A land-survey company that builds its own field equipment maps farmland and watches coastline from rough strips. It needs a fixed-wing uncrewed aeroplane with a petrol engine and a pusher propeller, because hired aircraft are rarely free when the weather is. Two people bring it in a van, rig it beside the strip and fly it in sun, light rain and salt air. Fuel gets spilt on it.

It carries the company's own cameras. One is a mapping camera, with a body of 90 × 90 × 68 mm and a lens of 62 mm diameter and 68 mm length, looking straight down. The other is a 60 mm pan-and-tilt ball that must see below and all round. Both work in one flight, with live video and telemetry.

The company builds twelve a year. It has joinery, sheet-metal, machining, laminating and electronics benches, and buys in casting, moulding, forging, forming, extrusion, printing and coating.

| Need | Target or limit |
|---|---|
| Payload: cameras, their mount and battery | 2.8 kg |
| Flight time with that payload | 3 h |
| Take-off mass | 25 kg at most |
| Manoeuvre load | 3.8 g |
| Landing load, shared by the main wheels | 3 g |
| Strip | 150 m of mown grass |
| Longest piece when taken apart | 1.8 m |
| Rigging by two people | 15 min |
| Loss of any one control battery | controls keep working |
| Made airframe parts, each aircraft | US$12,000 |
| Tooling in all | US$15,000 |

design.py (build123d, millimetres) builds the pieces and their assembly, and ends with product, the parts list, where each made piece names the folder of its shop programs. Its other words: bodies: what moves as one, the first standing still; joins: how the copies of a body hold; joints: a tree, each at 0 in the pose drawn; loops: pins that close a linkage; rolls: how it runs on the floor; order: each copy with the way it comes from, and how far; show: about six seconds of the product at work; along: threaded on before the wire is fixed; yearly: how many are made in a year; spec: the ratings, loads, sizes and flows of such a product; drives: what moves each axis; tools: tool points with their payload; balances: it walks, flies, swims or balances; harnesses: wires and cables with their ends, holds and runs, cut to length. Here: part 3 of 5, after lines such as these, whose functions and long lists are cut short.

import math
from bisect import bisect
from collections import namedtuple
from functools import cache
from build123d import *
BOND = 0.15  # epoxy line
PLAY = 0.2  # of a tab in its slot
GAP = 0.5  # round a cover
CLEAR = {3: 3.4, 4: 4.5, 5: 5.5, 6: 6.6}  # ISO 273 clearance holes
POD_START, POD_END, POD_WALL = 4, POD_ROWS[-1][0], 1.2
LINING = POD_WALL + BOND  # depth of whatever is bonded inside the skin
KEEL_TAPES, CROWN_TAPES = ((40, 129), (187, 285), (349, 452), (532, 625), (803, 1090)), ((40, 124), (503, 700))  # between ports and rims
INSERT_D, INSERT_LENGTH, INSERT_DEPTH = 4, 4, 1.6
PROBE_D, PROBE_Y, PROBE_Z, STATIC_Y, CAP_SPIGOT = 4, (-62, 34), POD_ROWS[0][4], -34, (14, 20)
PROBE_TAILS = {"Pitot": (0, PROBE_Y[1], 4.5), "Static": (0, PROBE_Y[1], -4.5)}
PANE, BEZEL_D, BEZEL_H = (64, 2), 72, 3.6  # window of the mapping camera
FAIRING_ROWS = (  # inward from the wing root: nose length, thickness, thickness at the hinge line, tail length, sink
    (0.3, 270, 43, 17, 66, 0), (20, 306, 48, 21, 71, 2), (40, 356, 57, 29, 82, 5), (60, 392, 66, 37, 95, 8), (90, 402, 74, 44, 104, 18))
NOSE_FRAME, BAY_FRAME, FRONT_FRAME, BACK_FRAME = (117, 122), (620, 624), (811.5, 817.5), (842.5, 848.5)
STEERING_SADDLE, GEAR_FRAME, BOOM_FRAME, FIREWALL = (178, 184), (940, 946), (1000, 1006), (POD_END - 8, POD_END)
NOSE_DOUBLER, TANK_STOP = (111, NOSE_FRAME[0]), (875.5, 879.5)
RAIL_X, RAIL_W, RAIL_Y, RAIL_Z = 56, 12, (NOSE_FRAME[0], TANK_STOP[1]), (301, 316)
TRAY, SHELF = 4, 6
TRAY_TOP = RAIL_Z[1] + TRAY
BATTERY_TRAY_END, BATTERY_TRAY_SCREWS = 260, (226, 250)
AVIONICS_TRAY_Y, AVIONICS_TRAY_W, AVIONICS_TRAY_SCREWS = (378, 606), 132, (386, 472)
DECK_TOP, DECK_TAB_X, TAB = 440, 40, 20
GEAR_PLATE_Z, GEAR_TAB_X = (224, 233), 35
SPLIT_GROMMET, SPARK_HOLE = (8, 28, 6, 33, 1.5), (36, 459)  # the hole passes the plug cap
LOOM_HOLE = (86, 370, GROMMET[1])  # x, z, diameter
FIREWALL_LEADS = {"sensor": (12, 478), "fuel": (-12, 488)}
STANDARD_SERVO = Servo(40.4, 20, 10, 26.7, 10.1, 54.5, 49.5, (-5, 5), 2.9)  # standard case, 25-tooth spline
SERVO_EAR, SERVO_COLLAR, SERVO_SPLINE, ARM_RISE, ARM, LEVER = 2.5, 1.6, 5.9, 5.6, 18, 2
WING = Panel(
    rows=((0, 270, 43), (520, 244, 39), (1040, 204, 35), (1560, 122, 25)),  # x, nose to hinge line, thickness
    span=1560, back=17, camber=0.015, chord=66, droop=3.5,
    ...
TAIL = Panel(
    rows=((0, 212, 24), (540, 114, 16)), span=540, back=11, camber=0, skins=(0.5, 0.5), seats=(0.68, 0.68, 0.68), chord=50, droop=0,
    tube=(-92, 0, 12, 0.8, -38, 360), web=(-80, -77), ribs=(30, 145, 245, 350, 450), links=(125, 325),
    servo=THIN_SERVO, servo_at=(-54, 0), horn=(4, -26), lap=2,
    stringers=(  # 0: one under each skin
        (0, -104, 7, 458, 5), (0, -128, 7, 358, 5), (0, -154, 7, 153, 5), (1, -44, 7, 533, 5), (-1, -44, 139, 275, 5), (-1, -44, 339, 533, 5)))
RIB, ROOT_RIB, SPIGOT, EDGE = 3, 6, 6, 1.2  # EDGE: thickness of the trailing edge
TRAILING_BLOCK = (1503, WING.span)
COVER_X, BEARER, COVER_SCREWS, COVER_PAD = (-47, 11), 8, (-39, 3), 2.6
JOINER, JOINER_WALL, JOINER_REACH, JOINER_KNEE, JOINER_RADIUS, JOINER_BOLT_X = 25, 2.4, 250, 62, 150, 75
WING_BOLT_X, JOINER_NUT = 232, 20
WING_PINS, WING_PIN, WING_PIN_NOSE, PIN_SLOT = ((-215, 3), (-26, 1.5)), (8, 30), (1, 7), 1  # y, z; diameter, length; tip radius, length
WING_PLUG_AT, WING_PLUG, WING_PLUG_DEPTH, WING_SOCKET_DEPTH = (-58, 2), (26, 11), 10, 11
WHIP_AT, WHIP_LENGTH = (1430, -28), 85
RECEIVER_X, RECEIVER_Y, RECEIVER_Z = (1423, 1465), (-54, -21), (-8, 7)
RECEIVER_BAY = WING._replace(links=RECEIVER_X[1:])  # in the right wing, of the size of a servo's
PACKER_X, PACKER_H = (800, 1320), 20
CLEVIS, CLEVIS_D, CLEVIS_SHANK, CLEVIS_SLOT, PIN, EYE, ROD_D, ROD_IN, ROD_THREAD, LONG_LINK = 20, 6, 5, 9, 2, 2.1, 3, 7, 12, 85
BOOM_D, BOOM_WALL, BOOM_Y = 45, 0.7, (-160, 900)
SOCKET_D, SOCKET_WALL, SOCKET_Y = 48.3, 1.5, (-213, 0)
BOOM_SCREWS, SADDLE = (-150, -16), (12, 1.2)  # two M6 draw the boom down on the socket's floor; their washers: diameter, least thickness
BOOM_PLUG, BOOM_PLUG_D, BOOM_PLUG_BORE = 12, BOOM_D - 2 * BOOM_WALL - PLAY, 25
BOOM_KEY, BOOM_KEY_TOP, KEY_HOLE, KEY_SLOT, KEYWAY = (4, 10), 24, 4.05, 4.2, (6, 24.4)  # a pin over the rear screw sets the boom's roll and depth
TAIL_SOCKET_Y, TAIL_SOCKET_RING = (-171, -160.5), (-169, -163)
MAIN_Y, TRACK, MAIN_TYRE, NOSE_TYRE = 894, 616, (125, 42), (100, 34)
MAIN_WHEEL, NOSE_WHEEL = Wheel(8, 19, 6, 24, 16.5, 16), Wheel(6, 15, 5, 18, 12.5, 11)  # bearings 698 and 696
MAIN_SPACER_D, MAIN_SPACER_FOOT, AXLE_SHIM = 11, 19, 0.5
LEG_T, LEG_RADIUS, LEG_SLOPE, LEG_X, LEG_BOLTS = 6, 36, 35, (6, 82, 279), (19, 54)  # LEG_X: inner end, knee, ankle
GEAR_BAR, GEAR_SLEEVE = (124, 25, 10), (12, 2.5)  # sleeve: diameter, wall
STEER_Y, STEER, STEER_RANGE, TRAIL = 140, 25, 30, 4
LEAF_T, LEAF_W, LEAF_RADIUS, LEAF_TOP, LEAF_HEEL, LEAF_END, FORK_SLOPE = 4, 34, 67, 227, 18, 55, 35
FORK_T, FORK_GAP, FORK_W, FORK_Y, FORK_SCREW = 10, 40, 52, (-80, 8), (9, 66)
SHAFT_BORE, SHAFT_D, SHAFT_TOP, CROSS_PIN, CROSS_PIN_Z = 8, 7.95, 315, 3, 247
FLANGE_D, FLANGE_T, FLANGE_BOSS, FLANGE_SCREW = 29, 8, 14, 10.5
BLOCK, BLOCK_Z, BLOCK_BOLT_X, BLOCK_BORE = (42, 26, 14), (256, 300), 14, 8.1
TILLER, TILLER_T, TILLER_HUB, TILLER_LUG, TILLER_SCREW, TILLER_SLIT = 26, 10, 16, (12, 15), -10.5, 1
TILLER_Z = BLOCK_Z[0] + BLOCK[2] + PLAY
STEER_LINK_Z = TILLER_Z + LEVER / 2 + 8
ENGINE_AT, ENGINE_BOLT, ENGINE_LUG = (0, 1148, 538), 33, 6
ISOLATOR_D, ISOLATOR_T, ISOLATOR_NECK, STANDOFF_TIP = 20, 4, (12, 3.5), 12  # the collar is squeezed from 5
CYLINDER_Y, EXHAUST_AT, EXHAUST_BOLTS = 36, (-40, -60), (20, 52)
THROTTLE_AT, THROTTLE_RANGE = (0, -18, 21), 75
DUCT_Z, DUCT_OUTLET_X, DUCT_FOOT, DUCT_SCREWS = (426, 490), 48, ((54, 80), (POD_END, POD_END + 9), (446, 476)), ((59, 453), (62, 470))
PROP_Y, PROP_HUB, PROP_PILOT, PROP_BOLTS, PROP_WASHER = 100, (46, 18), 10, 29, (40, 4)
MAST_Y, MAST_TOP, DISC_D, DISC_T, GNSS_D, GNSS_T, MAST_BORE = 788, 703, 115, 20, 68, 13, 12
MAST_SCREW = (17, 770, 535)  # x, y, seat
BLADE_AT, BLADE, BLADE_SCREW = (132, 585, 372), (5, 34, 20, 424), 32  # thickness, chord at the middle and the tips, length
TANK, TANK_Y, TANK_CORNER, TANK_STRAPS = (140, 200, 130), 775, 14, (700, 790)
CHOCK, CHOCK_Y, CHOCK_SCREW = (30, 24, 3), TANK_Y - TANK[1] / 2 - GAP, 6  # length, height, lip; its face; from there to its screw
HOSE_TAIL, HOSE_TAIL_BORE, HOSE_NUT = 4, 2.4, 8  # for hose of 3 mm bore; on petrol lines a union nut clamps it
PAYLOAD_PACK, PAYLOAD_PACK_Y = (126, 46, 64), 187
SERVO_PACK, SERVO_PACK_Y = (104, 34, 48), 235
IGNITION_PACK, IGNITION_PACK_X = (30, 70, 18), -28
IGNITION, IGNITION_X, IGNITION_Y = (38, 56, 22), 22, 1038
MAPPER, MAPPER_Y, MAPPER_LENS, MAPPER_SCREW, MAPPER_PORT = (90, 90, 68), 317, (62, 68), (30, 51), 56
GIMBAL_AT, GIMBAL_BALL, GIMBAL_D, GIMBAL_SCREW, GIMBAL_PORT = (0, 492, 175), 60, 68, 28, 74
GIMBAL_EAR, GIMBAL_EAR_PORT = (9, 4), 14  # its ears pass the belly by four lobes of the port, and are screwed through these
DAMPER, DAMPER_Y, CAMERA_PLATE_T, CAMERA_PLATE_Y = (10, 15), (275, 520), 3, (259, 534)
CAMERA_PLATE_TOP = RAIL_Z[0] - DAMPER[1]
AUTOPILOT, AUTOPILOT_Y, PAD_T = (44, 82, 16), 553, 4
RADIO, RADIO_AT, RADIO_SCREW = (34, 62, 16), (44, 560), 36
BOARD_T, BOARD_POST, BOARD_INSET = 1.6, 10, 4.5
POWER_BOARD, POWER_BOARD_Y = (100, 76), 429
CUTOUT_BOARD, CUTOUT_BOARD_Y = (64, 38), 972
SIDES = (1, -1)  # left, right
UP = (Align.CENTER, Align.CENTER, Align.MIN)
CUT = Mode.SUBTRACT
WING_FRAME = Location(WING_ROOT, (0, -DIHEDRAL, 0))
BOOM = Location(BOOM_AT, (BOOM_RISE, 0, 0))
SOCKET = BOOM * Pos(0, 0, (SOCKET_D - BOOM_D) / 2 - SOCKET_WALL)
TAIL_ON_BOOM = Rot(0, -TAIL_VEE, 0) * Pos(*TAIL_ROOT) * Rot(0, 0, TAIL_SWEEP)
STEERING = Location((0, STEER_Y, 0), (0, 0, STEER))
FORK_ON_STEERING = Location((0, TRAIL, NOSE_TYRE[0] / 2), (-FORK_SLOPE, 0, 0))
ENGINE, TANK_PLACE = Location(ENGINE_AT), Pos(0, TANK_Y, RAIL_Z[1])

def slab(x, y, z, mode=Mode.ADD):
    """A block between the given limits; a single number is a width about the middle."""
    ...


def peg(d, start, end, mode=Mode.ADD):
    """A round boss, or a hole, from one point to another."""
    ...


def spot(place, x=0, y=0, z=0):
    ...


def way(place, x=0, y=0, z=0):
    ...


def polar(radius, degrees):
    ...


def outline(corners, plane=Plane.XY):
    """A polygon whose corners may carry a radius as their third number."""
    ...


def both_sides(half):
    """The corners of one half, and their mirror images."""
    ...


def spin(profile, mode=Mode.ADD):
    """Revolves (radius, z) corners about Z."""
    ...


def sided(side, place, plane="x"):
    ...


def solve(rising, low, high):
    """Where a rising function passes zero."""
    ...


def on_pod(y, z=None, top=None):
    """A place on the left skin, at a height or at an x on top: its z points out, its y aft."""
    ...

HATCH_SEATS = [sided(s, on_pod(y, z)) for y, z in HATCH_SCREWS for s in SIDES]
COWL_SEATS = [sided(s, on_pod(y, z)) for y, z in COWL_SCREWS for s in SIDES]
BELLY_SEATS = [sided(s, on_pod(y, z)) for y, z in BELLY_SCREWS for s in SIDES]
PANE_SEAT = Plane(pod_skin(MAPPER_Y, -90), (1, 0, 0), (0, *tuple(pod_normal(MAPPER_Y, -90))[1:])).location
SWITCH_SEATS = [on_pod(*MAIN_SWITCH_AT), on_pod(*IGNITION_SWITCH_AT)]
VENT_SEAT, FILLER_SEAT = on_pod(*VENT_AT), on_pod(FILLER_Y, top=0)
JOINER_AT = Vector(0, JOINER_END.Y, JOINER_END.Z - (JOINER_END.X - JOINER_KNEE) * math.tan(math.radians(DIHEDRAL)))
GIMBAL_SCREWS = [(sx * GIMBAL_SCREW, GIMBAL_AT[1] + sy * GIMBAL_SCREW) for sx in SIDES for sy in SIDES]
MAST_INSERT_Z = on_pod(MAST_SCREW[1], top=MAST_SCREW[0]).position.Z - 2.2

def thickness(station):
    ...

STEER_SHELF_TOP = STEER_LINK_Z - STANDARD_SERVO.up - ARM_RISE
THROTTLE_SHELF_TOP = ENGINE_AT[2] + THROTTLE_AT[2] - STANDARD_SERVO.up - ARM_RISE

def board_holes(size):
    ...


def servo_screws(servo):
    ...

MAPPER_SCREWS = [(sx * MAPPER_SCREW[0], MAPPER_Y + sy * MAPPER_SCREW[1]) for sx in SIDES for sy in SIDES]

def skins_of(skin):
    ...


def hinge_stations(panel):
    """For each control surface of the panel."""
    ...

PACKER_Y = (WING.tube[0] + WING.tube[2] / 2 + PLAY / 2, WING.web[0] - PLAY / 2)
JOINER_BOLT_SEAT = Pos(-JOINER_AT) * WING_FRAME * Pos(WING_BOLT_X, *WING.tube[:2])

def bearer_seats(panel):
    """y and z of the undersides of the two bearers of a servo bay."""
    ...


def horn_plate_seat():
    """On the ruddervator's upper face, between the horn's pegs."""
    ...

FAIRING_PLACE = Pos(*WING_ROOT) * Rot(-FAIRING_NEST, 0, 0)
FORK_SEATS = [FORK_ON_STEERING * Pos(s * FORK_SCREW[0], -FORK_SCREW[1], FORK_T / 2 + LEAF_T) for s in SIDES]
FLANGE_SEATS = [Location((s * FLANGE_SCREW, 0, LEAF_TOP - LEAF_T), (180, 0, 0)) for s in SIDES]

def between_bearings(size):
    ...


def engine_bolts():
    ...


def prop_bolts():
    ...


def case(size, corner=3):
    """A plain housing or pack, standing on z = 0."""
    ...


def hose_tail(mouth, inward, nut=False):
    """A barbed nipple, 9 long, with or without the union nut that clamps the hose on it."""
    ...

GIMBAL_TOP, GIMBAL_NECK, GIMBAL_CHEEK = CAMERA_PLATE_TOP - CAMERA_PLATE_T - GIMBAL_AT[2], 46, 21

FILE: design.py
def make_gimbal_camera():
    r = GIMBAL_BALL / 2
    with BuildPart() as ball:
        Sphere(r, rotation=(0, 90, 0))
        slab(2 * GIMBAL_CHEEK, 80, 80, Mode.INTERSECT)
        for s, lens in zip(SIDES, (16, 11)):  # daylight and thermal windows
            peg(10.1, (s * (GIMBAL_CHEEK - 7), 0, 0), (s * r, 0, 0), CUT)
            peg(lens, (s * 9, 7 - r, -3), (s * 9, -r, -3), CUT)
    return ball.part


def sockets(ports, top):
    """Mouths of the connectors in a unit's top: x, y and width of each."""
    for x, y, width in ports.values():
        with Locations((x, y)):
            slab(width, 5.2, (top - 5, top), CUT)


AUTOPILOT_PORTS = {"servos": (0, -35, 31), "power": (12, -22, 10), "radio": (-12, 0, 10), "gimbal": (12, 4, 7), "gnss": (0, 30, 10)}
AUTOPILOT_TAILS = {"Pitot": (-16, -AUTOPILOT[1] / 2 - 6, 11), "Static": (-16, -AUTOPILOT[1] / 2 - 6, 3)}
MAPPER_PORTS, IGNITION_PORTS = {"power": (-20, 36, 7)}, {"sensor": (-10, 16, 9)}
RADIO_PORTS, RADIO_SMA = {"data": (0, -22, 10), "power": (0, -8, 10)}, (0, 23)


def make_autopilot():
    with BuildPart() as unit:
        add(case(AUTOPILOT, 5))
        sockets(AUTOPILOT_PORTS, AUTOPILOT[2])
        for nipple in AUTOPILOT_TAILS.values():
            peg(HOSE_TAIL, nipple, Vector(nipple) + (0, 8, 0))
    return unit.part


def make_ignition_unit():
    with BuildPart() as unit:
        add(case(IGNITION))
        sockets(IGNITION_PORTS, IGNITION[2])
    return unit.part


def make_autopilot_pad():
    return case((*AUTOPILOT[:2], PAD_T), 5)


def make_radio():
    with BuildPart() as unit:
        add(case(RADIO))
        add(case((14, 2 * RADIO_SCREW + 9, 2)))
        sockets(RADIO_PORTS, RADIO[2])
        peg(6.3, (*RADIO_SMA, RADIO[2]), (*RADIO_SMA, RADIO[2] + 2))  # SMA
        with GridLocations(0, 2 * RADIO_SCREW, 1, 2):
            Hole(CLEAR[3] / 2)
    return unit.part


def make_gnss_receiver():
    with BuildPart() as puck:
        spin([(0, 0), (GNSS_D / 2, 0), (GNSS_D / 2, GNSS_T, 1), (0, GNSS_T)])
    return puck.part


def make_dipole_aerial():
    thick, middle, end, length = BLADE
    half = [(end / 2, -length / 2, 4), (middle / 2, -BLADE_SCREW - 12, 200), (middle / 2, BLADE_SCREW + 12, 200), (end / 2, length / 2, 4)]
    with BuildPart() as aerial:
        extrude(outline(both_sides(half)), thick)
        chamfer(aerial.edges().group_by(Axis.Z)[-1], 1.5)
        with GridLocations(0, 2 * BLADE_SCREW, 1, 2):
            Hole(CLEAR[3] / 2)
    return aerial.part


def make_receiver():
    """About the foot of its whip, as it lies in the right wing."""
    with BuildPart() as unit:
        slab([WHIP_AT[0] - x for x in RECEIVER_X], [y - WHIP_AT[1] for y in RECEIVER_Y], (-thickness(RECEIVER_Z), 0))
        peg(6, (0, 0, 0), (0, 0, 7))
    return unit.part


def make_whip_aerial():
    with BuildPart() as whip:
        spin([(3, 0), (4.5, 0), (4.5, 30), (3, 36), (2, WHIP_LENGTH, 1.5), (0, WHIP_LENGTH), (0, 8), (3, 8)])
    return whip.part


def make_wing_plug():
    with BuildPart() as plug:
        Box(*WING_PLUG, WING_PLUG_DEPTH, align=UP)
        slab(17.4, 7.4, (-5.5, 0))
    return plug.part


def make_wing_socket():
    with BuildPart() as socket:
        slab(*WING_PLUG, (-WING_SOCKET_DEPTH, -FAIRING_ROWS[0][0]))
        slab(18, 8, (-6, 0), CUT)
    return socket.part


def make_tail_plug():
    with BuildPart() as plug:
        peg(BOOM_PLUG_BORE - PLAY, (0, BOOM_Y[0], 0), (0, BOOM_SCREWS[0] + BOOM_PLUG / 2, 0))
        peg(17, (0, BOOM_Y[0] - 5.5, 0), (0, BOOM_Y[0], 0))
    return plug.part


def make_tail_socket():
    with BuildPart() as socket:
        peg(BOOM_PLUG_BORE - PLAY, *[(0, y, 0) for y in TAIL_SOCKET_Y])
        peg(18.2, (0, BOOM_Y[0] - 6.5, 0), (0, BOOM_Y[0], 0), CUT)
    return socket.part


def make_saddle_washer():
    """The tube lies on z = 0, along Y."""
    d, thick = SADDLE
    with BuildPart() as washer:
        peg(d, (0, 0, -thick), (0, 0, 2))
        peg(SOCKET_D + PLAY / 4, (0, -d, SOCKET_D / 2), (0, d, SOCKET_D / 2), CUT)
        Hole(CLEAR[6] / 2)
    return washer.part


def make_pitot_probe():
    (tip, back), (d, shoulder) = PROBE_Y, CAP_SPIGOT
    with BuildPart() as probe:
        revolve(outline([(0, tip), (1, tip), (PROBE_D / 2, tip + 3), (PROBE_D / 2, shoulder), (d / 2, shoulder), (d / 2, back - 8), (0, back - 8)]), Axis.Y)
        peg(1.2, (0, tip, 0), (0, tip + 20, 0), CUT)
        for x, z in ((PROBE_D, 0), (0, PROBE_D)):  # static holes
            peg(0.6, (x, STATIC_Y, z), (-x, STATIC_Y, -z), CUT)
        for nipple in PROBE_TAILS.values():
            hose_tail(nipple, (0, -1, 0))
    return probe.part


SWITCH_BACK = -17


def make_switch():
    with BuildPart() as switch:
        slab(13, 13, (SWITCH_BACK, -3))
        spin([(0, -3), (4.5, -3), (4.5, -LINING), (3, -LINING), (3, 6), (1.2, 6), (1.7, 16, 1), (0, 16)])
    return switch.part


def make_damper():
    d, height = DAMPER
    with BuildPart() as damper:
        Cylinder(d / 2, height, align=UP)
        peg(3, (0, 0, 0), (0, 0, 6), CUT)
        peg(3, (0, 0, height), (0, 0, height - 6), CUT)
    return damper.part


# ======== Standard parts

CAP_HEAD = {3: (5.5, 2.5), 4: (7, 3), 5: (8.5, 4), 6: (10, 5), 8: (13, 6)}  # ISO 4762: head, key
BUTTON_HEAD = {3: (5.7, 1.65, 2), 4: (7.6, 2.2, 2.5), 5: (9.5, 2.75, 3), 6: (10.5, 3.3, 4)}  # ISO 7380: head, height, key
NUTS = {3: (5.5, 2.4, 4), 4: (7, 3.2, 5), 5: (8, 4.7, 6.2), 6: (10, 5.2, 7), 8: (13, 6.8, 9.2)}  # ISO 4032 and 10511: flats, height, height with the insert


def hexagon(flats, z, mode=Mode.ADD):
    extrude(outline([tuple(polar(flats / math.sqrt(3), 60 * k))[:2] for k in range(6)], Plane.XY.offset(z[0])), z[1] - z[0], mode=mode)


def shank(d, length):
    return [(0, -length), (0.38 * d, -length), (d / 2, 0.12 * d - length), (d / 2, 0)]


def make_cap_screw(d, length):
    head, key = CAP_HEAD[d]
    with BuildPart() as screw:
        spin([*shank(d, length), (head / 2, 0), (head / 2, 0.9 * d), (0.45 * head, d), (0, d)])
        hexagon(key, (0.45 * d, d), CUT)
    return screw.part


def make_button_screw(d, length):
    head, height, key = BUTTON_HEAD[d]
    with BuildPart() as screw:
        spin([*shank(d, length), (head / 2, 0), (head / 2, 0.2 * height), (0.4 * head, 0.7 * height), (0.24 * head, height), (0, height)])
        hexagon(key, (0.4 * height, height), CUT)
    return screw.part


def make_tapping_screw(d, length):
    with BuildPart() as screw:
        spin([(0, -length), (0.1 * d, -length), (d / 2, 0.8 * d - length), (d / 2, 0), (0.95 * d, 0), (0.95 * d, 0.48 * d), (0.62 * d, 0.83 * d), (0, 0.83 * d)])
        slab(d, 0.22 * d, (0.4 * d, d), CUT)
        slab(0.22 * d, d, (0.4 * d, d), CUT)
    return screw.part


def make_nut(d, lock=False):
    flats, height, locked = NUTS[d]
    with BuildPart() as nut:
        hexagon(flats, (0, height))
        if lock:
            Cylinder(0.45 * flats, locked, align=UP)
        Hole(d / 2)
    return nut.part


def make_hex_sleeve(d, flats, height):
    with BuildPart() as sleeve:
        hexagon(flats, (0, height))
        Hole(d / 2)
    return sleeve.part


def make_ring(bore, outside, thick):
    with BuildPart() as washer:
        Cylinder(outside / 2, thick, align=UP)
        Hole(bore / 2)
    return washer.part


def make_pin(d, length):
    with BuildPart() as pin:
        Cylinder(d / 2, length, align=UP)
        chamfer(pin.edges().filter_by(GeomType.CIRCLE), d / 10)
    return pin.part


def make_insert():
    with BuildPart() as insert:
        spin([(1.5, -INSERT_LENGTH), (INSERT_D / 2, -INSERT_LENGTH), (INSERT_D / 2, 0), (1.5, 0)])
    return insert.part


def make_spring_pin(d, length):
    """As it sits in its hole; free, it is 0.3 larger. Without its slot"""
    with BuildPart() as pin:
        add(make_pin(d, length))
        Hole(0.3 * d)
    return pin.part


def make_collar_bush(bore, neck, neck_length, collar, collar_t):
    with BuildPart() as bush:
        spin([(bore / 2, -neck_length), (neck / 2, -neck_length), (neck / 2, 0), (collar / 2, 0), (collar / 2, collar_t), (bore / 2, collar_t)])
    return bush.part


# ======== Rigging: where each copy sits, what holds it, how it moves, and the order of assembly

PLACES, BODIES, JOINS, JOINTS, LOOPS, DRIVES = {}, {"airframe": []}, [], [], [], []
LEFT, AFT, ABOVE = Vector(1, 0, 0), Vector(0, 1, 0), Vector(0, 0, 1)
HAND = {1: "left", -1: "right"}
FLIP = Rot(180, 0, 0)
ACROSS = Plane.YZ.location  # z along X
FACING_AFT, FACING_FORWARD = Rot(-90, 0, 0), Rot(90, 0, 0)


def fit(piece, place=Location(), body="airframe", glued_to=()):
    """Places a copy of the piece, and gives its name."""
    PLACES.setdefault(piece, []).append(place)
    copy = f"{piece}-{len(PLACES[piece])}"
    BODIES.setdefault(body, []).append(copy)
    join(copy, glued_to, "glue")
    return copy


def join(copy, others, how):
    JOINS.extend([copy, other, how] for other in others)


def place_of(copy):
    piece, _, number = copy.rpartition("-")
    return PLACES[piece][int(number) - 1]


def put(copies, side=None, travel=40, **more):
    step = {"put": [copies] if isinstance(copies, str) else list(copies), **more}
    return step if side is None else {**step, "from": side, "travel": travel}


def along_axis(copies, travel=20, sign=1):
    """Steps for screws, nuts and pins, which come along their own z."""
    ways = {}
    for copy in copies:
        ways.setdefault(tuple(round(v, 5) + 0.0 for v in way(place_of(copy), z=sign)), []).append(copy)
    return [put(alike, side, travel) for side, alike in ways.items()]


def group(name, steps, side=None, travel=40, **more):
    """Built aside, then put on as one."""
    return [{"group": name, "steps": steps}, put("@" + name, side, travel, **more)]


def hinge(name, on, at, axis, limits=None):
    JOINTS.append({"name": name, "type": "hinge", "on": on, "moves": name, "at": at, "axis": axis, **({"range": limits} if limits else {})})


def drive(joint, by, rated, peak, speed):
    DRIVES.append({"joint": joint, "by": by, "rated": rated, "peak": peak, "speed": speed})


def pointing(start, end):
    """In a linkage's plane: at start, with y towards end."""
    return Location(start, math.degrees(math.atan2(start.X - end.X, end.Y - start.Y)))

def servo_linkage(name, plane, servo, axis, heading, tip, eye, rod, side=1):
    """A servo at axis, its arm to tip, and a pushrod from there to the eye of the body name. Gives the servo, its screws and the pushrod's steps."""
    at = lambda place: sided(side, plane * place)
    kind, screw = ("Servo", "Tapping screw 2.9x9.5") if servo is STANDARD_SERVO else ("Tail servo", "Tapping screw 2.2x9.5")
    ears = Location(axis, heading) * Pos(0, 0, -servo.up - ARM_RISE)
    unit = [fit(kind, at(ears)), fit(f"{kind} arm", at(pointing(axis, tip)), f"{name} arm")]
    screws = [fit(screw, at(ears * Pos(x, y, SERVO_EAR))) for x, y in servo_screws(servo)]
    link, normal = f"{name} pushrod", way(at(Location()), z=1)
    steps, pins = [put(fit(rod, at(pointing((tip + eye) / 2, eye)), link))], []
    for end in (pointing(tip, eye), pointing(eye, tip)):
        nut, clevis = fit("Nut M3", at(end * Pos(0, CLEVIS) * FACING_AFT), link), fit("Clevis", at(end), link)
        steps += [put(part, way(at(end), y=-1), 15) for part in (nut, clevis)]
        pins.append(fit("Clevis pin", at(end), link))
        join(pins[-1], [clevis], "snap")
    hinge(f"{name} arm", "airframe", at(Pos(axis)).position, normal)
    hinge(link, f"{name} arm", at(Pos(tip)).position, normal)
    LOOPS.append({"between": [link, name], "at": at(Pos(eye)).position, "axis": normal})
    aside = way(at(pointing(tip, eye)), x=1)
    aside *= math.copysign(1, aside.dot(way(at(pointing(axis, tip)), y=1)))
    return unit, screws, [*group(link, steps, aside, 10), *along_axis(pins, 8)]


def panel_steps(panel, frame, side, surfaces):
    """Builds a wing or tail panel. surfaces: name, piece, place along the hinge line, range. Gives the steps and the main copies."""
    wing = panel is WING
    kind, hand = "Wing" if wing else "Tail", HAND[side].capitalize()
    at = lambda x=0, y=0, z=0, turn=Location(), plane="x": sided(side, frame * Pos(x, y, z) * turn, plane)
    shared = "x" if wing else "z"  # the tail's section is symmetric: its pieces are turned over for the other side
    out, aft, up = way(at(), x=side), way(at(), y=1), way(at(), z=1)
    web = fit(f"{kind} web", at(y=sum(panel.web) / 2, plane="y"))
    ribs = [fit(f"{kind} rib {k}", at(x), glued_to=[web]) for k, x in enumerate(panel.ribs, 1)]
    rear = fit(f"{hand} rear spar" if wing else "Tail rear spar", at(plane=shared), glued_to=ribs)
    spar = fit(f"{kind} spar tube", at(0, *panel.tube[:2], Rot(0, 0, 0 if wing else -90), "y" if wing else "x"), glued_to=[r for r, x in zip(ribs, panel.ribs) if x < panel.tube[5]])
    bays = [panel, RECEIVER_BAY] if wing and side < 0 else [panel]
    bearers = [fit("Servo bearer", at(x + sum(COVER_X) / 2, y, z), glued_to=[on]) for bay in bays for x in bay.links for (y, z), on in zip(bearer_seats(bay), (web, rear))]
    cover_screws = lambda bay, x: along_axis([fit("Tapping screw 2.2x9.5", at(x + along, y, z - COVER_PAD, FLIP)) for along in COVER_SCREWS for y, z in bearer_seats(bay)])
    steps = [put(web), put(ribs, up, 50), put(rear, aft), put(spar, -out, panel.tube[5]), put(bearers, -up)]
    laths = {s: [] for s in SIDES}
    for k, (skin, y, start, end, _) in enumerate(panel.stringers, 1):
        for s in skins_of(skin):
            turn = FLIP if s < skin else Location()
            laths[s].append(fit(f"{kind} stringer {k}", at(y=y, turn=turn, plane="y"), glued_to=[r for r, x in zip(ribs, panel.ribs) if start < x < end]))
    steps.append(put(laths[-1], -up))
    if wing:
        root = fit("Root rib", at(ROOT_RIB / 2), glued_to=[web, rear, spar])
        pins = [fit("Wing pin", at(WING_PIN[1] / 2, y, z, ACROSS * FLIP), glued_to=[root]) for y, z in WING_PINS]
        plug = fit("Wing plug", at(0, *WING_PLUG_AT, ACROSS), glued_to=[root])
        block = fit("Trailing block", at(sum(TRAILING_BLOCK) / 2), glued_to=[rear])
        packer = fit("Spar packer", at(sum(PACKER_X) / 2, sum(PACKER_Y) / 2, panel.tube[1]), glued_to=[web, spar])
        steps.insert(1, put(packer, -aft))
        steps += [put(root, -out), put([*pins, plug], -out), put(block, aft)]
        ribs.append(root)
    lower = fit(f"{hand} {kind.lower()} lower skin", at(), glued_to=[rear, web, *ribs, *laths[-1]])
    tape = fit(f"{hand} wing nose tape" if wing else "Tail nose tape", at(plane=shared), glued_to=[lower])
    upper = fit(f"{hand} {kind.lower()} upper skin", at(), glued_to=[web, rear, lower, tape, *ribs, *laths[1]])
    closing = [put(laths[1], up), put(upper, up, 50), put(fit(f"{hand} wing tip" if wing else "Tail tip", at(plane=shared), glued_to=[upper, lower]), out)]
    steps += [put(lower, -up, 50), put(tape, up)]
    if RECEIVER_BAY in bays:
        cover = fit("Receiver cover", at(RECEIVER_X[1]))
        receiver = fit("Control receiver", at(*WHIP_AT, RECEIVER_Z[1]), glued_to=[cover])  # double-sided tape
        steps += group("receiver", [put(cover), put(receiver, up)], -up) + cover_screws(RECEIVER_BAY, RECEIVER_X[1])
    for (name, piece, station, limits), x, hinges in zip(surfaces, panel.links, hinge_stations(panel)):
        name = f"{HAND[side]} {name}"
        surface = fit(piece, at(station, plane=shared), name)
        lever = fit(f"{kind} horn", at(x), name, [surface])
        bush = fit("Horn bush", at(x - LEVER / 2, *panel.horn, ACROSS), name, [lever])
        knuckles = [part for h in hinges for part in (fit("Hinge fork", at(h), glued_to=[rear]), fit("Hinge eye", at(h), name, [surface]))]
        hinge(name, "airframe", at(x).position, way(at(), x=1), limits)
        axis = Vector(panel.servo_at)
        servo, screws, linkage = servo_linkage(name, frame * Pos(x, 0) * ACROSS, panel.servo, axis, -90, axis - (0, ARM), Vector(panel.horn), f"{kind} pushrod", side)
        drive(name, servo, *((1, 3, 300) if wing else (0.5, 1.5, 300)))
        cover = fit(f"{hand} {kind.lower()} servo cover", at(x))
        steps += group(f"{name} servo", [put(cover), put(servo, up), *along_axis(screws)], -up) + cover_screws(panel, x)
        closing += [put(knuckles, aft), put(surface, aft), put(lever, -up), put(bush, out, 10), *linkage]
        if not wing:
            closing.append(put(fit("Horn plate", at(x) * horn_plate_seat(), name, [surface]), up))
    if RECEIVER_BAY in bays:
        closing.append(put(fit("Whip aerial", at(*WHIP_AT, RECEIVER_Z[1])), up))
    return steps + closing, [spar, upper, lower]


WHEEL_PIECES = {
    MAIN_WHEEL: ("Main wheel hub", "Main tyre", "Main bearing outer ring", "Main bearing inner ring", "Main bearing spacer"),
    NOSE_WHEEL: ("Wheel hub", "Nose tyre", "Wheel bearing outer ring", "Wheel bearing inner ring", "Bearing spacer")}


def wheel(name, centre, size, on="airframe"):
    """A wheel on two bearings, with its axle along z. Gives the steps that build it."""
    hub_piece, tyre_piece, outer, inner, sleeve = WHEEL_PIECES[size]
    hub, shoulder = fit(hub_piece, centre, name), between_bearings(size) / 2
    steps = [put(hub), put(fit(tyre_piece, centre, name, [hub]), way(centre, z=1), 50)]
    for place in (centre, centre * FLIP):
        seat = place * Pos(0, 0, shoulder)
        rings = [fit(outer, seat, name), fit(inner, seat, on)]
        join(rings[0], [hub], "glue")
        steps.append(put(rings, way(place, z=1)))
    steps.insert(-1, put(fit(sleeve, centre * Pos(0, 0, -shoulder), on), way(centre, z=-1)))
    hinge(name, on, centre.position, way(centre, z=math.copysign(1, way(centre, z=1).X)))
    return steps


def bolted(bolt, heads, grip, nut, washer=None, washer_t=0, body="airframe"):
    """Bolts through a grip, with a washer and a nut behind it."""
    steps = along_axis([fit(bolt, head, body) for head in heads], grip + 25)
    for piece, behind in ((washer, grip), (nut, grip + washer_t)):
        if piece:
            steps += along_axis([fit(piece, head * FLIP * Pos(0, 0, behind), body) for head in heads], 16)
    return steps


def upright(station):
    return Pos(0, station[1], 0) * FACING_FORWARD


def saddle_washer(y):
    return put(fit("Saddle washer", SOCKET * Pos(0, y, -SOCKET_D / 2), glued_to=["Boom socket-1"]), way(BOOM, z=-1), 20)


def skeleton():
    front = fit("Front wing frame", upright(FRONT_FRAME))
    joiner = fit("Wing joiner", Pos(JOINER_AT), glued_to=[front])
    nuts = [fit("Joiner nut", Pos(JOINER_AT) * sided(s, JOINER_BOLT_SEAT), glued_to=[joiner]) for s in SIDES]
    back = fit("Rear wing frame", upright(BACK_FRAME), glued_to=[joiner])
    steps = [put(front), put(joiner, AFT), *[put(nut, way(place_of(nut), x=s)) for nut, s in zip(nuts, SIDES)], put(back, AFT)]
    heads = [Pos(s * JOINER_BOLT_X, FRONT_FRAME[0], JOINER_AT.Z) * FACING_FORWARD for s in SIDES]
    steps += along_axis([fit("Large washer M5", head) for head in heads])
    steps += bolted("Cap screw M5x50", [head * Pos(0, 0, 1.2) for head in heads], BACK_FRAME[1] - FRONT_FRAME[0] + 1.2, "Lock nut M5", "Large washer M5", 1.2)
    rails = [fit("Rail", Pos(s * RAIL_X, 0, sum(RAIL_Z) / 2), glued_to=[front, back]) for s in SIDES]
    tank = fit("Fuel tank", TANK_PLACE)
    straps = [fit("Tank strap", Pos(0, y, RAIL_Z[1])) for y in TANK_STRAPS]
    for band in straps:
        join(band, [tank, *rails], "tie")
    steps += [put(rails, -AFT, 80), put(fit("Tank stop", upright(TANK_STOP), glued_to=rails), AFT), put(tank, -AFT, 90), put(straps, in_place="wound")]
    steps += along_axis([fit("Tank chock", Pos(s * RAIL_X, CHOCK_Y, RAIL_Z[1])) for s in SIDES])
    steps += along_axis([fit("Tapping screw 2.9x25", Pos(s * RAIL_X, CHOCK_Y - CHOCK_SCREW, RAIL_Z[0]) * FLIP) for s in SIDES], 30)
    steps += [put(fit(piece, upright(station), glued_to=rails), -AFT, station[1] - 100) for piece, station in (("Bay frame", BAY_FRAME), ("Nose frame", NOSE_FRAME))]
    steps.append(put(fit("Nose doubler", upright(NOSE_DOUBLER), glued_to=["Nose frame-1"]), -AFT))
    plate = fit("Gear plate", Pos(0, 0, GEAR_PLATE_Z[0]), glued_to=[back])
    gear = fit("Gear frame", upright(GEAR_FRAME), glued_to=[plate])
    deck = fit("Ignition deck", Pos(0, 0, DECK_TOP - TRAY), glued_to=[gear])
    former = fit("Boom frame", upright(BOOM_FRAME), glued_to=[deck])
    firewall = fit("Firewall", upright(FIREWALL), glued_to=[deck])
    shelf = fit("Throttle shelf", Pos(0, 0, THROTTLE_SHELF_TOP - SHELF), glued_to=[firewall])
    steps += [put(plate, AFT), put(fit("Gear bar", Pos(0, MAIN_Y, GEAR_PLATE_Z[0] - GEAR_BAR[2] / 2), glued_to=[plate]), -ABOVE, 20)]
    steps += along_axis([fit("Gear sleeve", Pos(s * x, MAIN_Y, GEAR_PLATE_Z[0]), glued_to=[plate]) for s in SIDES for x in LEG_BOLTS])
    steps += [put(gear, AFT), put(deck, AFT), put(former, -ABOVE), put(firewall, AFT)]
    socket = fit("Boom socket", SOCKET, glued_to=[former, firewall])
    holder = fit("Tail socket ring", SOCKET * Pos(0, TAIL_SOCKET_RING[0]) * FACING_AFT, glued_to=[socket])
    steps += group("boom socket", [put(socket), put(holder, way(BOOM, y=-1), 60), put(fit("Tail socket", SOCKET, glued_to=[holder]), way(BOOM, y=-1), 60)], way(BOOM, y=1), 120)
    steps.append(saddle_washer(BOOM_SCREWS[0]))
    ways = [Pos(s * LOOM_HOLE[0], station[1], LOOM_HOLE[1]) for station in (BACK_FRAME, FRONT_FRAME) for s in SIDES] + [Pos(x, POD_END, z) for x, z in FIREWALL_LEADS.values()]
    steps += along_axis([fit("Grommet", at * FACING_AFT, glued_to=[frame]) for at, frame in zip(ways, [back] * 2 + [front] * 2 + [firewall] * 2)], 12)
    return steps + board_posts(CUTOUT_BOARD, Pos(0, CUTOUT_BOARD_Y, DECK_TOP)) + [put(shelf, -AFT, 15)]


def board_posts(size, place):
    posts = [place * Pos(*hole) for hole in board_holes(size)]
    return [*along_axis([fit("Button screw M3x8, thread lock", post * Pos(0, 0, -TRAY) * FLIP) for post in posts], 10), *along_axis([fit("Board standoff", post) for post in posts], 10)]


def board_on_posts(piece, size, place):
    top = place * Pos(0, 0, BOARD_POST)
    return [put(fit(piece, top), ABOVE, 100), *along_axis([fit("Button screw M3x6, nylon patch", top * Pos(*hole, BOARD_T)) for hole in board_holes(size)])]


def steering_unit():
    """Shaft, blocks, arm and servo on the nose frame."""
    name, steps = "steering", []
    hinge(name, "airframe", spot(STEERING, z=TILLER_Z), ABOVE, [-STEER_RANGE - STEER, STEER_RANGE - STEER])
    steps.append(put([fit("Steering block", Pos(0, STEER_Y, z)) for z in BLOCK_Z], AFT))
    heads = [Pos(s * BLOCK_BOLT_X, NOSE_FRAME[1] + BLOCK[1], z + BLOCK[2] / 2) * FACING_AFT for z in BLOCK_Z for s in SIDES]
    steps += bolted("Cap screw M4x45", heads, BLOCK[1] + NOSE_FRAME[1] - NOSE_DOUBLER[0], "Lock nut M4", "Washer M4", 0.8)
    clamp = STEERING * Location((0, 0, TILLER_Z), (0, 0, -90))
    arm, shaft = fit("Steering arm", clamp, name), fit("Steering shaft", STEERING * Pos(0, 0, LEAF_TOP), name)
    join(arm, [shaft], "clamp")
    steps += [put(arm, AFT), put(shaft, ABOVE, 95), *along_axis([fit("Cap screw M3x16, thread lock", clamp * Pos(-TILLER_HUB / 2, TILLER_SCREW, TILLER_T / 2) * ACROSS * FLIP, name)])]
    axis, eye = Vector(0, LONG_LINK), polar(TILLER, STEER)
    tip = axis + polar(ARM, solve(lambda turn: (axis + polar(ARM, turn) - eye).length - LONG_LINK, -60, 70))
    servo, screws, linkage = servo_linkage(name, Pos(0, STEER_Y, STEER_LINK_Z), STANDARD_SERVO, axis, 180, tip, eye, "Long pushrod")
    drive(name, servo, 1, 2.8, 330)
    shelf = fit("Steering shelf", Pos(0, 0, STEER_SHELF_TOP - SHELF), glued_to=["Nose frame-1"])
    saddle = fit("Steering saddle", upright(STEERING_SADDLE), glued_to=[shelf])
    return steps + [put(shelf, AFT, 10), put(saddle, -ABOVE, 20), put(servo, ABOVE, 90), *along_axis(screws), *linkage]


def camera_mount():
    seats = [Pos(s * RAIL_X, y, CAMERA_PLATE_TOP) for s in SIDES for y in DAMPER_Y]
    plate = fit("Camera plate", Pos(0, 0, CAMERA_PLATE_TOP - CAMERA_PLATE_T))
    steps = [put(plate), *along_axis([fit("Button screw M3x8, thread lock", seat * Pos(0, 0, -CAMERA_PLATE_T) * FLIP) for seat in seats]), *along_axis([fit("Camera damper", seat) for seat in seats])]
    return group("camera mount", steps, -ABOVE) + along_axis([fit("Button screw M3x20, nylon patch", seat * Pos(0, 0, RAIL_Z[1] - CAMERA_PLATE_TOP)) for seat in seats], 25)


def pod_closing():
    frames = [f"{piece}-1" for piece in ("Nose frame", "Nose doubler", "Bay frame", "Front wing frame", "Rear wing frame", "Gear frame", "Boom frame", "Firewall", "Steering saddle")]
    outboard = lambda side: way(sided(side, WING_FRAME), x=side)
    over_joiner = lambda side: [LEFT * side * 40, outboard(side) * 360]
    right = fit("Right pod shell", glued_to=frames)
    tapes = [fit(f"{seam} tape {k}", glued_to=[right]) for seam, runs in (("Keel", KEEL_TAPES), ("Crown", CROWN_TAPES)) for k in range(1, len(runs) + 1)]
    cap, pad = fit("Nose cap", glued_to=[right]), fit("Filler pad", glued_to=[right])
    steps, linings = [put(right, path=over_joiner(-1)), put(tapes, in_place="poured"), put(pad, LEFT, 120)], [*tapes, cap, pad]  # the tapes are wet resin and cloth, and set in place
    steps += group("nose", [put(cap), put(fit("Pitot probe", Pos(0, 0, PROBE_Z), glued_to=[cap]), AFT, 90)], -AFT)
    mast_seats = [Pos(s * MAST_SCREW[0], MAST_SCREW[1], MAST_INSERT_Z + INSERT_DEPTH) for s in SIDES]
    for piece, seats in (("Hatch rim", HATCH_SEATS), ("Cowl rim", COWL_SEATS), ("Belly rim", BELLY_SEATS), ("Mast pad", mast_seats)):
        linings.append(fit(piece, glued_to=[right]))
        inserts = [fit("Threaded insert", seat * Pos(0, 0, -INSERT_DEPTH)) for seat in seats]
        join(linings[-1], inserts, "press")  # knurled and set with heat
        steps += group(piece.lower(), [put(linings[-1]), *along_axis(inserts)], LEFT, 120)
    left = fit("Left pod shell", glued_to=[right, *frames, *linings])
    shells = {1: left, -1: right}
    bezel = fit("Window bezel", glued_to=[left, right])
    pane = fit("Camera window", PANE_SEAT * Pos(0, 0, BEZEL_H - PANE[1] - GAP + BOND), glued_to=[bezel])  # on elastic sealant
    steps += [put(left, path=over_joiner(1)), put(fit("Camera collar", glued_to=[left, right]), -ABOVE), put(bezel, -ABOVE), *along_axis([pane])]
    steps += [put(fit("Cooling duct"), AFT), *along_axis([fit("Tapping screw 2.9x16", Pos(x, FIREWALL[0], z) * FACING_FORWARD) for x, z in DUCT_SCREWS])]
    for side, shell in shells.items():
        hand = HAND[side].capitalize()
        fairing = fit(f"{hand} root fairing", sided(side, FAIRING_PLACE), glued_to=[shell])
        socket = fit("Wing socket", sided(side, WING_FRAME * Pos(0, *WING_PLUG_AT) * ACROSS), glued_to=[fairing])
        steps += [put(fairing, outboard(side), 340), put(socket, outboard(side)), put(fit(f"{hand} aerial foot", glued_to=[shell]), LEFT * side)]
    steps += [put(fit("Tail cone", glued_to=["Firewall-1", "Boom socket-1"]), way(BOOM, y=1), 120), saddle_washer(BOOM_SCREWS[1])]
    steps.append(put(fit("Boom collar", SOCKET * FACING_AFT * Rot(0, 0, -90), glued_to=["Boom socket-1"]), way(BOOM, y=1)))
    return steps + along_axis([fit("Fuel filler", FILLER_SEAT, glued_to=[left, right, pad]), fit("Vent nipple", VENT_SEAT, glued_to=[left])], 30)


def main_gear():
    steps = []
    for side in SIDES:
        name, out = f"{HAND[side]} wheel", LEFT * side
        axle = lambda x: sided(side, Pos(x, MAIN_Y, MAIN_TYRE[0] / 2) * ACROSS)
        steps.append(put(fit("Main leg", sided(side, Pos(0, MAIN_Y), "y")), out, 90))
        steps += along_axis([fit("Cap screw M6x25, thread lock", Pos(side * x, MAIN_Y, GEAR_PLATE_Z[1] + LEG_T)) for x in LEG_BOLTS])
        parts = wheel(name, axle(TRACK / 2), MAIN_WHEEL)
        face = (TRACK + MAIN_WHEEL.core) / 2
        parts += [put(fit("Axle shim", axle(face)), out), put(fit("Main axle bolt", axle(face + AXLE_SHIM)), out, 60), put(fit("Main wheel spacer", axle(LEG_X[2] + LEG_T / 2)), -out)]
        steps += [*group(name, parts, out), put(fit("Lock nut M8", axle(LEG_X[2] - LEG_T / 2) * FLIP), -out, 15)]
    return steps


def nose_gear():
    name, fork = "steering", STEERING * FORK_ON_STEERING
    flange = fit("Steering flange", STEERING * Pos(0, 0, LEAF_TOP), name)
    leg = [put(fit("Nose leg", STEERING, name)), put(flange, ABOVE), *along_axis([fit("Cap screw M4x12, thread lock", STEERING * seat, name) for seat in FLANGE_SEATS])]
    leg += [put(fit("Nose fork", fork, name), way(fork, z=-1)), *along_axis([fit("Button screw M4x12, thread lock", STEERING * seat, name) for seat in FORK_SEATS])]
    centre = fork * ACROSS
    sleeves = [fit("Nose wheel spacer", place * Pos(0, 0, NOSE_WHEEL.core / 2), name) for place in (centre, centre * FLIP)]
    leg += group("nose wheel", wheel("nose wheel", centre, NOSE_WHEEL, name) + along_axis(sleeves), way(fork, y=1), 70)
    leg += bolted("Nose axle bolt", [centre * Pos(0, 0, -FORK_W / 2) * FLIP], FORK_W, "Lock nut M6", body=name)
    pin = fit("Steering pin", STEERING * Pos(0, -FLANGE_BOSS / 2, CROSS_PIN_Z) * FACING_AFT, name)
    join(pin, [flange], "press")
    return group("nose leg", leg, -ABOVE) + along_axis([pin])


def strapped(piece, band, place, tray):
    copy = fit(band, place, glued_to=[tray])
    join(copy, piece, "tie")
    return put(copy, in_place="wound")


def power_plant():
    deck = lambda x: Pos(x, IGNITION_Y, DECK_TOP)
    steps = []
    for piece, band, x in (("Ignition unit", "Ignition strap", IGNITION_X), ("Ignition battery", "Ignition battery strap", IGNITION_PACK_X)):
        unit = fit(piece, deck(x))
        steps += [put(unit, path=[(-x / 4, 0, 20), -AFT * 80, ABOVE * 110]), strapped([unit], band, deck(x), "Ignition deck-1")]
    steps += board_on_posts("Ignition cut-out board", CUTOUT_BOARD, Pos(0, CUTOUT_BOARD_Y, DECK_TOP))
    for piece, seat in zip(("Main switch", "Ignition switch"), SWITCH_SEATS):
        steps += [put(fit(piece, seat), path=[way(seat, z=-22), -LEFT * 50, ABOVE * 220]), *along_axis([fit("Switch nut", seat)])]
    spindle = ENGINE * Pos(THROTTLE_AT)
    eye, axis = polar(ARM, -THROTTLE_RANGE / 2), Vector(0, -LONG_LINK)
    engine = [fit("Engine", ENGINE), fit("Crankshaft", ENGINE, "propeller"), fit("Throttle lever", spindle * pointing(Vector(), eye), "throttle")]
    hinge("propeller", "airframe", spot(ENGINE, y=PROP_Y), AFT)
    hinge("throttle", "airframe", spindle.position, ABOVE, [0, THROTTLE_RANGE])
    drive("propeller", engine[:2], 4, 5, 8000 * 6)
    on_bolts = lambda y, facing=FACING_AFT: [Pos(x, y, ENGINE_AT[2] + z) * facing for x, z in engine_bolts()]
    unit = [put(engine), put(fit("Silencer", ENGINE), -LEFT)]
    unit += along_axis([fit("Cap screw M5x55, thread lock", ENGINE * Location((EXHAUST_AT[0] - 45, y, EXHAUST_AT[1]), (0, -90, 0))) for y in EXHAUST_BOLTS], 70)
    unit += along_axis([fit("Cap screw M5x75", place) for place in on_bolts(ENGINE_AT[1] + ENGINE_LUG)], 90)
    for piece, y in (("Engine standoff", POD_END + ISOLATOR_T), ("Mount sleeve", FIREWALL[0] - ISOLATOR_T), ("Engine isolator", POD_END)):
        unit += along_axis([fit(piece, place) for place in on_bolts(y)], 80, -1)
    servo, screws, (rod, _, *pins) = servo_linkage("throttle", spindle, STANDARD_SERVO, axis, 180, axis + eye, eye, "Long pushrod")
    drive("throttle", servo, 0.6, 2, 300)
    steps += [put(servo, ABOVE), *along_axis(screws), rod, put("@throttle pushrod", AFT, 60), *group("engine", unit, AFT), *pins]
    for piece, behind in (("Engine isolator", 0), ("Large washer M5", ISOLATOR_T), ("Lock nut M5", ISOLATOR_T + 1.2)):
        steps += along_axis([fit(piece, place) for place in on_bolts(FIREWALL[0] - behind, FACING_FORWARD)])
    hub = ENGINE * Pos(0, PROP_Y + PROP_HUB[1] / 2)
    face = hub * Pos(0, PROP_HUB[1] / 2) * FACING_AFT
    steps += [put(fit("Propeller", hub, "propeller"), AFT), put(fit("Propeller washer", face, "propeller"), AFT)]
    steps += along_axis([fit("Split grommet", Pos(SPARK_HOLE[0], POD_END, SPARK_HOLE[1]) * FACING_AFT, glued_to=["Firewall-1"])], 12)
    return steps + along_axis([fit("Cap screw M5x30, thread lock", face * Pos(x, y, PROP_WASHER[1]), "propeller") for x, y in prop_bolts()])


AUTOPILOT_PLACE = Pos(0, AUTOPILOT_Y, TRAY_TOP + PAD_T)
RADIO_PLACES = {s: Pos(s * RADIO_AT[0], RADIO_AT[1], TRAY_TOP) for s in SIDES}
GNSS_PLACE = Pos(0, MAST_Y, MAST_TOP - GNSS_T + 1)
AERIALS = {"Video aerial": "Video transmitter-1", "Telemetry aerial": "Telemetry radio-1"}  # left, right


def equipment():
    tray_screws = lambda stations: along_axis([fit("Tapping screw 2.9x16", Pos(s * RAIL_X, y, TRAY_TOP)) for s in SIDES for y in stations])
    tray = fit("Battery tray", Pos(0, 0, RAIL_Z[1]))
    steps = [put(tray, path=[AFT * 9, ABOVE * 6, AFT * 130, ABOVE * 160]), *tray_screws(BATTERY_TRAY_SCREWS)]
    gimbal = [fit(piece, Pos(GIMBAL_AT), body) for piece, body in (("Gimbal base", "airframe"), ("Gimbal yoke", "camera pan"), ("Gimbal camera", "camera tilt"))]
    hinge("camera pan", "airframe", GIMBAL_AT, ABOVE, [-180, 180])
    hinge("camera tilt", "camera pan", GIMBAL_AT, -LEFT, [-90, 10])
    drive("camera pan", gimbal[:2], 0.1, 0.3, 60)
    drive("camera tilt", gimbal[1:], 0.1, 0.3, 60)
    steps += [put(gimbal, -ABOVE, 120), put(fit("Mapping camera", Pos(0, MAPPER_Y, CAMERA_PLATE_TOP)), ABOVE, 260)]
    steps += along_axis([fit("Button screw M3x8, thread lock", Pos(*at, GIMBAL_AT[2] + GIMBAL_TOP - GIMBAL_EAR[1]) * FLIP) for at in GIMBAL_SCREWS], 120)
    steps += along_axis([fit("Button screw M3x8, thread lock", Pos(*at, CAMERA_PLATE_TOP + 4)) for at in MAPPER_SCREWS])
    deck, under_board = fit("Avionics tray", Pos(0, 0, RAIL_Z[1])), Pos(0, POWER_BOARD_Y, TRAY_TOP)
    pad = fit("Autopilot pad", Pos(0, AUTOPILOT_Y, TRAY_TOP), glued_to=[deck])  # self-adhesive on both faces
    units = [fit("Autopilot", AUTOPILOT_PLACE, glued_to=[pad]), fit("Video transmitter", RADIO_PLACES[1]), fit("Telemetry radio", RADIO_PLACES[-1])]
    avionics = [put(deck), *board_posts(POWER_BOARD, under_board), *board_on_posts("Power board", POWER_BOARD, under_board), put(pad, ABOVE), put(units, ABOVE)]
    avionics += bolted("Button screw M3x12", [place * Pos(0, s * RADIO_SCREW, 2) for place in RADIO_PLACES.values() for s in SIDES], TRAY + 2, "Lock nut M3")
    steps += group("avionics", avionics, path=[ABOVE * 6, -AFT * 12, ABOVE * 42, -AFT * 114, ABOVE * 130]) + tray_screws(AVIONICS_TRAY_SCREWS)
    payload = fit("Payload battery", Pos(0, PAYLOAD_PACK_Y, TRAY_TOP))
    packs = [fit("Servo battery", Pos(0, SERVO_PACK_Y, TRAY_TOP + k * SERVO_PACK[2])) for k in range(2)]
    steps += [put(payload, path=[ABOVE * 4, AFT * 58, ABOVE * 150]), strapped([payload], "Payload battery strap", Location((0, PAYLOAD_PACK_Y, TRAY_TOP), 90), tray)]
    steps += [*[put(pack, ABOVE, 140) for pack in packs], strapped(packs, "Servo battery strap", Location((0, SERVO_PACK_Y, TRAY_TOP), 90), tray)]
    mast = fit("Mast")
    steps += [put(mast, ABOVE), *along_axis([fit("Button screw M3x20, nylon patch", Pos(s * MAST_SCREW[0], *MAST_SCREW[1:])) for s in SIDES], 25), put(fit("GNSS receiver", GNSS_PLACE, glued_to=[mast]), ABOVE)]
    for side, aerial in zip(SIDES, AERIALS):
        foot = sided(side, Pos(BLADE_AT) * ACROSS)
        steps += [put(fit(aerial, foot), LEFT * side), *along_axis([fit("Tapping screw 2.9x13", foot * Pos(0, s * BLADE_SCREW, BLADE[0])) for s in SIDES])]
    return steps


def tail_and_wings():
    boom = fit("Boom", BOOM)
    root = fit("Tail root", BOOM, glued_to=[boom])
    plugs = [fit("Boom plug", BOOM * Pos(0, y) * FACING_AFT, glued_to=[boom]) for y in BOOM_SCREWS]
    key = fit("Boom key", BOOM * Pos(0, BOOM_SCREWS[1], BOOM_KEY_TOP - BOOM_KEY[1]), glued_to=plugs[1:])
    tail = [put(boom), *[put(plug, way(BOOM, y=-1), 170) for plug in plugs[::-1]], *along_axis([key])]
    tail += [put(root, way(BOOM, y=1), 270), put(fit("Ventral fin", BOOM, glued_to=[root]), way(BOOM, z=-1))]
    halves = [("inner ruddervator", "Inner ruddervator", 0, [-25, 25]), ("outer ruddervator", "Outer ruddervator", 0, [-25, 25])]
    for side in SIDES:
        steps, ends = panel_steps(TAIL, BOOM * TAIL_ON_BOOM, side, halves)
        join(root, ends, "glue")
        tail += group(f"{HAND[side]} tail panel", steps, way(sided(side, BOOM * TAIL_ON_BOOM), x=side), 60)
    tail.append(put(fit("Tail plug", BOOM, glued_to=plugs[:1]), way(BOOM, y=-1)))
    steps = group("tail", tail, way(BOOM, y=1), 180)
    steps += along_axis([fit("Boom screw, nylon patch", SOCKET * Pos(0, y, -SOCKET_D / 2 - SADDLE[1]) * FLIP) for y in BOOM_SCREWS], 40)
    surfaces = [("flap", "Flap", WING.links[0], [-30, 0]), ("aileron", "Aileron", WING.links[1], [-15, 20])]
    for side in SIDES:
        steps += group(f"{HAND[side]} wing", panel_steps(WING, WING_FRAME, side, surfaces)[0], way(sided(side, WING_FRAME), x=side), JOINER_REACH + 20)
        steps += along_axis([fit("Wing bolt, nylon patch", sided(side, WING_FRAME * Pos(WING_BOLT_X, WING.tube[0], WING.tube[1] - WING.tube[2] / 2) * FLIP))], 30)
    return steps


def covers():
    steps = []
    for piece, seats, side in (("Cowl", COWL_SEATS, (0, 0.8, 0.6)), ("Hatch", HATCH_SEATS, ABOVE), ("Belly cover", BELLY_SEATS, -ABOVE)):
        steps += [put(fit(piece), path=[Vector(side) * 30, ABOVE * math.copysign(130, Vector(side).Z)]), *along_axis([fit("Button screw M3x6, nylon patch", seat) for seat in seats])]
    return steps


# Screws that are undone often, or come near ASA, are locked by a nylon patch: liquid thread lock cracks ASA.
ORDER = skeleton() + steering_unit() + nose_gear() + camera_mount() + pod_closing() + main_gear() + power_plant() + equipment() + tail_and_wings() + covers()


# ======== Wiring and hoses
#
# Supply rails
#   SERVO    7.4 V, 4 A mean, 15 A peak: two packs on XT30, each with its own 15 A fuse and its own pair of MOSFETs as switch and ideal diode.
#            Pole 1 of the main switch carries no load: it closes to turn them off, so a broken contact or wire leaves the controls on.
#            Each servo (3 A at stall) and the control receiver has its own three wires and a resettable fuse that holds 1.5 A and trips at 3 A.
#   +5V      2 A, stepped down from PAYLOAD, or from SERVO if that fails: the autopilot, and through it the telemetry radio and the GNSS receiver.
#   PAYLOAD  14.8 V, 2.1 A: its own pack on the only XT60, a 5 A fuse, pole 2 of the main switch, and a resettable fuse of 1.5 A each
#            for gimbal, mapping camera and video transmitter.
#   IGN      7.4 V, 0.5 A: its own pack, a fuse, the ignition switch and the optically isolated cut-out. Either stops the engine.
# Drives and sensors
#   flap and aileron servos, control receiver   autopilot - Pulse lead - J7, J8 - Left and Right loom - wing plugs - Left and Right wing
#   ruddervator servos                          autopilot - Pulse lead - J9, J10 - Left and Right tail loom - tail plug - Left and Right tail
#   steering and throttle servos, cut-out       autopilot - Pulse lead - J11 - Steering; J12 - Left loom
# gimbal motors and encoders                  the gimbal's own drivers; Payload: power from J13, commands from the autopilot
#   spark plug, Hall sensor                     ignition unit - Spark lead, Hall lead
#   GNSS and compass, airspeed and height       autopilot - GNSS lead, Pitot hose, Static hose

CHANNELS = ["L_TAIL1", "L_TAIL2", "L_FLAP", "L_AIL", "STEER", "THROTTLE", "IGN_ON", "SHUTTER", "R_FLAP", "R_AIL", "RC", "R_TAIL1", "R_TAIL2"]


def servo_pins(*signals):
    return [net for signal in signals for net in ("GND", f"V_{signal}", signal)]


SOCKETS = {  # the nets of each socket, from pin 1
    "Power board-1": {
        "J1": ["GND", "PACK_A"], "J2": ["GND", "PACK_B"], "J3": ["GND", "PACK_P"], "J4": ["OFF_FEED", "OFF", "FUSED_P", "PAYLOAD"],
        "J5": [*CHANNELS, "GND"], "J6": ["+5V", "+5V", "SENSE_P", "SENSE_S", "GND", "GND"],
        "J7": servo_pins("L_FLAP", "L_AIL"), "J8": servo_pins("R_FLAP", "R_AIL", "RC"),
        "J9": servo_pins("L_TAIL1", "L_TAIL2"), "J10": servo_pins("R_TAIL1", "R_TAIL2"),
        "J11": servo_pins("STEER"), "J12": [*servo_pins("THROTTLE"), "GND", "IGN_ON"],
        "J13": ["GND", "V_GIMBAL", "GND", "V_VIDEO", "GND", "V_MAPPER", "SHUTTER"]},
    "Ignition cut-out board-1": {"J1": ["IGN_GND", "IGN_PACK"], "J2": ["IGN_FUSED", "IGN_ARMED"], "J3": ["IGN_GND", "IGN"], "J4": ["GND", "IGN_ON"]}}
POWER, CUTOUT = SOCKETS
SERVO_PLUG = "SL 3"
WING_CABLE, TAIL_CABLE = ("3x0.34 PTFE cable", 3.2, 0.5), ("3x0.25 PTFE cable", 2.9, 0.3)  # thin-wall aircraft cable: kind, diameter, mean amps
TRAY_FITTED = f"Tapping screw 2.9x16-{len(PLACES['Tapping screw 2.9x16'])}"  # the avionics tray's last screw
HARNESSES = []


def plug(socket, board=POWER, **more):
    return {"board": board, "ref": socket, **more}


def end(copy, by, at, out, row=None, **more):
    """An end on a bought unit, given in the unit's own coordinates."""
    place = place_of(copy)
    return {"on": copy, "by": by, "at": spot(place, *at), "out": way(place, *out), **({"row": way(place, *row)} if row else {}), **more}

def port(copy, by, name):
    ports, top = {"Autopilot-1": (AUTOPILOT_PORTS, AUTOPILOT[2]), "Mapping camera-1": (MAPPER_PORTS, MAPPER[2])}.get(copy, (RADIO_PORTS, RADIO[2]))
    return end(copy, by, (*ports[name][:2], top), ABOVE, LEFT, keyed="label")


def tie(copy, at, along=AFT):
    return {"tie": copy, "at": at, "along": along}


def taped(copy, at, along=AFT, by="tape"):
    return {"by": by, "on": copy, "at": at, "along": along}


def on_skin(side, y, z, d):
    """Tape over a bundle of that diameter, inside the pod."""
    place = sided(side, on_pod(y, z))
    return taped(f"{HAND[side].capitalize()} pod shell-1", spot(place, z=-POD_WALL - d / 2 - PLAY), way(place, y=1))


def wires(socket, first, to, count, size, amps, to_first=1, board=POWER):
    """From count pins of a board's socket, starting at first, to the pins of another end."""
    rows = []
    for k, net in enumerate(SOCKETS[board][socket][first - 1:first - 1 + count]):
        signal = net in CHANNELS or net.startswith(("SENSE", "OFF"))
        colour = "white" if signal else "black" if net.endswith("GND") else "red"
        rows.append([net, f"{socket}.{first + k}", f"{to}.{to_first + k}", f"{size} {colour}", 0.01 if signal else amps])
    return rows


def servo_cables(socket, start, ends, cable):
    """A jacketed cable of three cores to each end, with the nets of the board's socket."""
    (kind, d, amps), nets = cable, SOCKETS[POWER][socket]
    cores = lambda first, to_first: [[nets[first + n], str(first + n + 1), str(to_first + n + 1), colour, amps if n < 2 else 0.01] for n, colour in enumerate(("black", "red", "white"))]
    return [{"kind": kind, "d": d, "from": start, "to": to, "cores": cores(3 * k, 3 * ends[:k].count(to))} for k, to in enumerate(ends)]


def harness(name, after, ends, runs, holds=None, cover=None, **conductors):
    """The free lengths come from the table, in the order of the runs."""
    lengths, laid = iter(FREE_LENGTHS.get(name, ())), []
    for run in runs:
        via = [item for stop in run[:-1] for item in ([stop, next(lengths, 0)] if isinstance(stop, str) else [stop])] + run[-1:]
        laid.append({"via": via, **({"cover": cover} if cover else {})})
    HARNESSES.append({"name": name, "after": after, "ends": ends, "holds": holds or {}, "runs": laid, **conductors})


def line(name, after, kind, d, start, finish, via, holds=None):
    """A hose or a ready-made cable."""
    harness(name, after, {"a": start, "b": finish}, [["a", *via, "b"]], holds, cables=[{"kind": kind, "d": d, "from": "a", "to": "b"}])


FREE_LENGTHS = {
    "Servo packs": [100, 135, 165, 150],
    "Payload pack": [120, 135],
    "Main switch lead": [85],
    "Pulse lead": [100],
    "Autopilot supply": [120],
    "Telemetry lead": [55],
    "GNSS lead": [150, 385],
    "Payload": [145, 150, 120, 75, 95, 90],
    "Left aerial lead": [105],
    "Right aerial lead": [105],
    "Steering": [210, 140],
    "Left loom": [165, 185, 160, 200, 190, 280, 235],
    "Right loom": [165, 185, 160, 200],
    "Left wing": [100, 165, 100, 115, 145, 210, 260, 160],
    "Right wing": [100, 160, 100, 115, 145, 210, 260, 160, 200, 165, 165],
    "Left tail loom": [190, 195, 220, 105],
    "Left tail": [1230, 65, 105, 178],
    "Right tail loom": [190, 195, 220, 105],
    "Right tail": [1230, 65, 105, 178],
    "Ignition supply": [80, 125, 75],
    "Spark lead": [185],
    "Hall lead": [105, 120],
    "Fuel feed": [150, 180],
    "Fuel fill": [155],
    "Tank vent": [145, 80],
    "Pitot hose": [255, 190, 155],
    "Static hose": [255, 190, 155],
}


def supply_leads():
    top, half = RAIL_Z[1], SERVO_PACK[0] / 2
    lead = lambda k: end(f"Servo battery-{k}", "lead", (half, 0, SERVO_PACK[2] / 2), LEFT, AFT)
    harness("Servo packs", "Servo battery strap-1", {"a": lead(1), "b": lead(2), "J1": plug("J1", keyed="either fits"), "J2": plug("J2", keyed="either fits")},
            [["a", (66, 250, 338), (60, 285, 323), "rail"], ["b", (68, 248, 380), (64, 280, 335), "rail"],
             ["rail", (56, 355, 335), (35, 372, 372), (2, 390, 378), "J1"], ["rail", (58, 358, 332), (45, 384, 366), (20, 396, 372), "J2"]],
            {"rail": tie("Rail-1", (RAIL_X, MAPPER_Y, top + 3))},
            wires=wires("J1", 1, "a", 2, "AWG18 silicone", 4) + wires("J2", 1, "b", 2, "AWG18 silicone", 4))
    harness("Payload pack", "Servo battery strap-1", {"pack": end("Payload battery-1", "lead", (-RAIL_X, PAYLOAD_PACK[1] / 2, 30), AFT, ABOVE), "J3": plug("J3")},
            [["pack", (-RAIL_X, 265, 336), "rail", (-RAIL_X, 355, 338), (-40, 388, 374), "J3"]], {"rail": tie("Rail-2", (-RAIL_X, MAPPER_Y, top + 2.5))},
            wires=wires("J3", 1, "pack", 2, "AWG18 silicone", 2.1))
    harness("Main switch lead", "@avionics", {"J4": plug("J4"), "switch": end("Main switch-1", "lead", (0, 0, SWITCH_BACK), -ABOVE, AFT)},
            [["J4", (52, 420, 376), "switch"]], wires=wires("J4", 1, "switch", 4, "AWG20 silicone", 2.1))
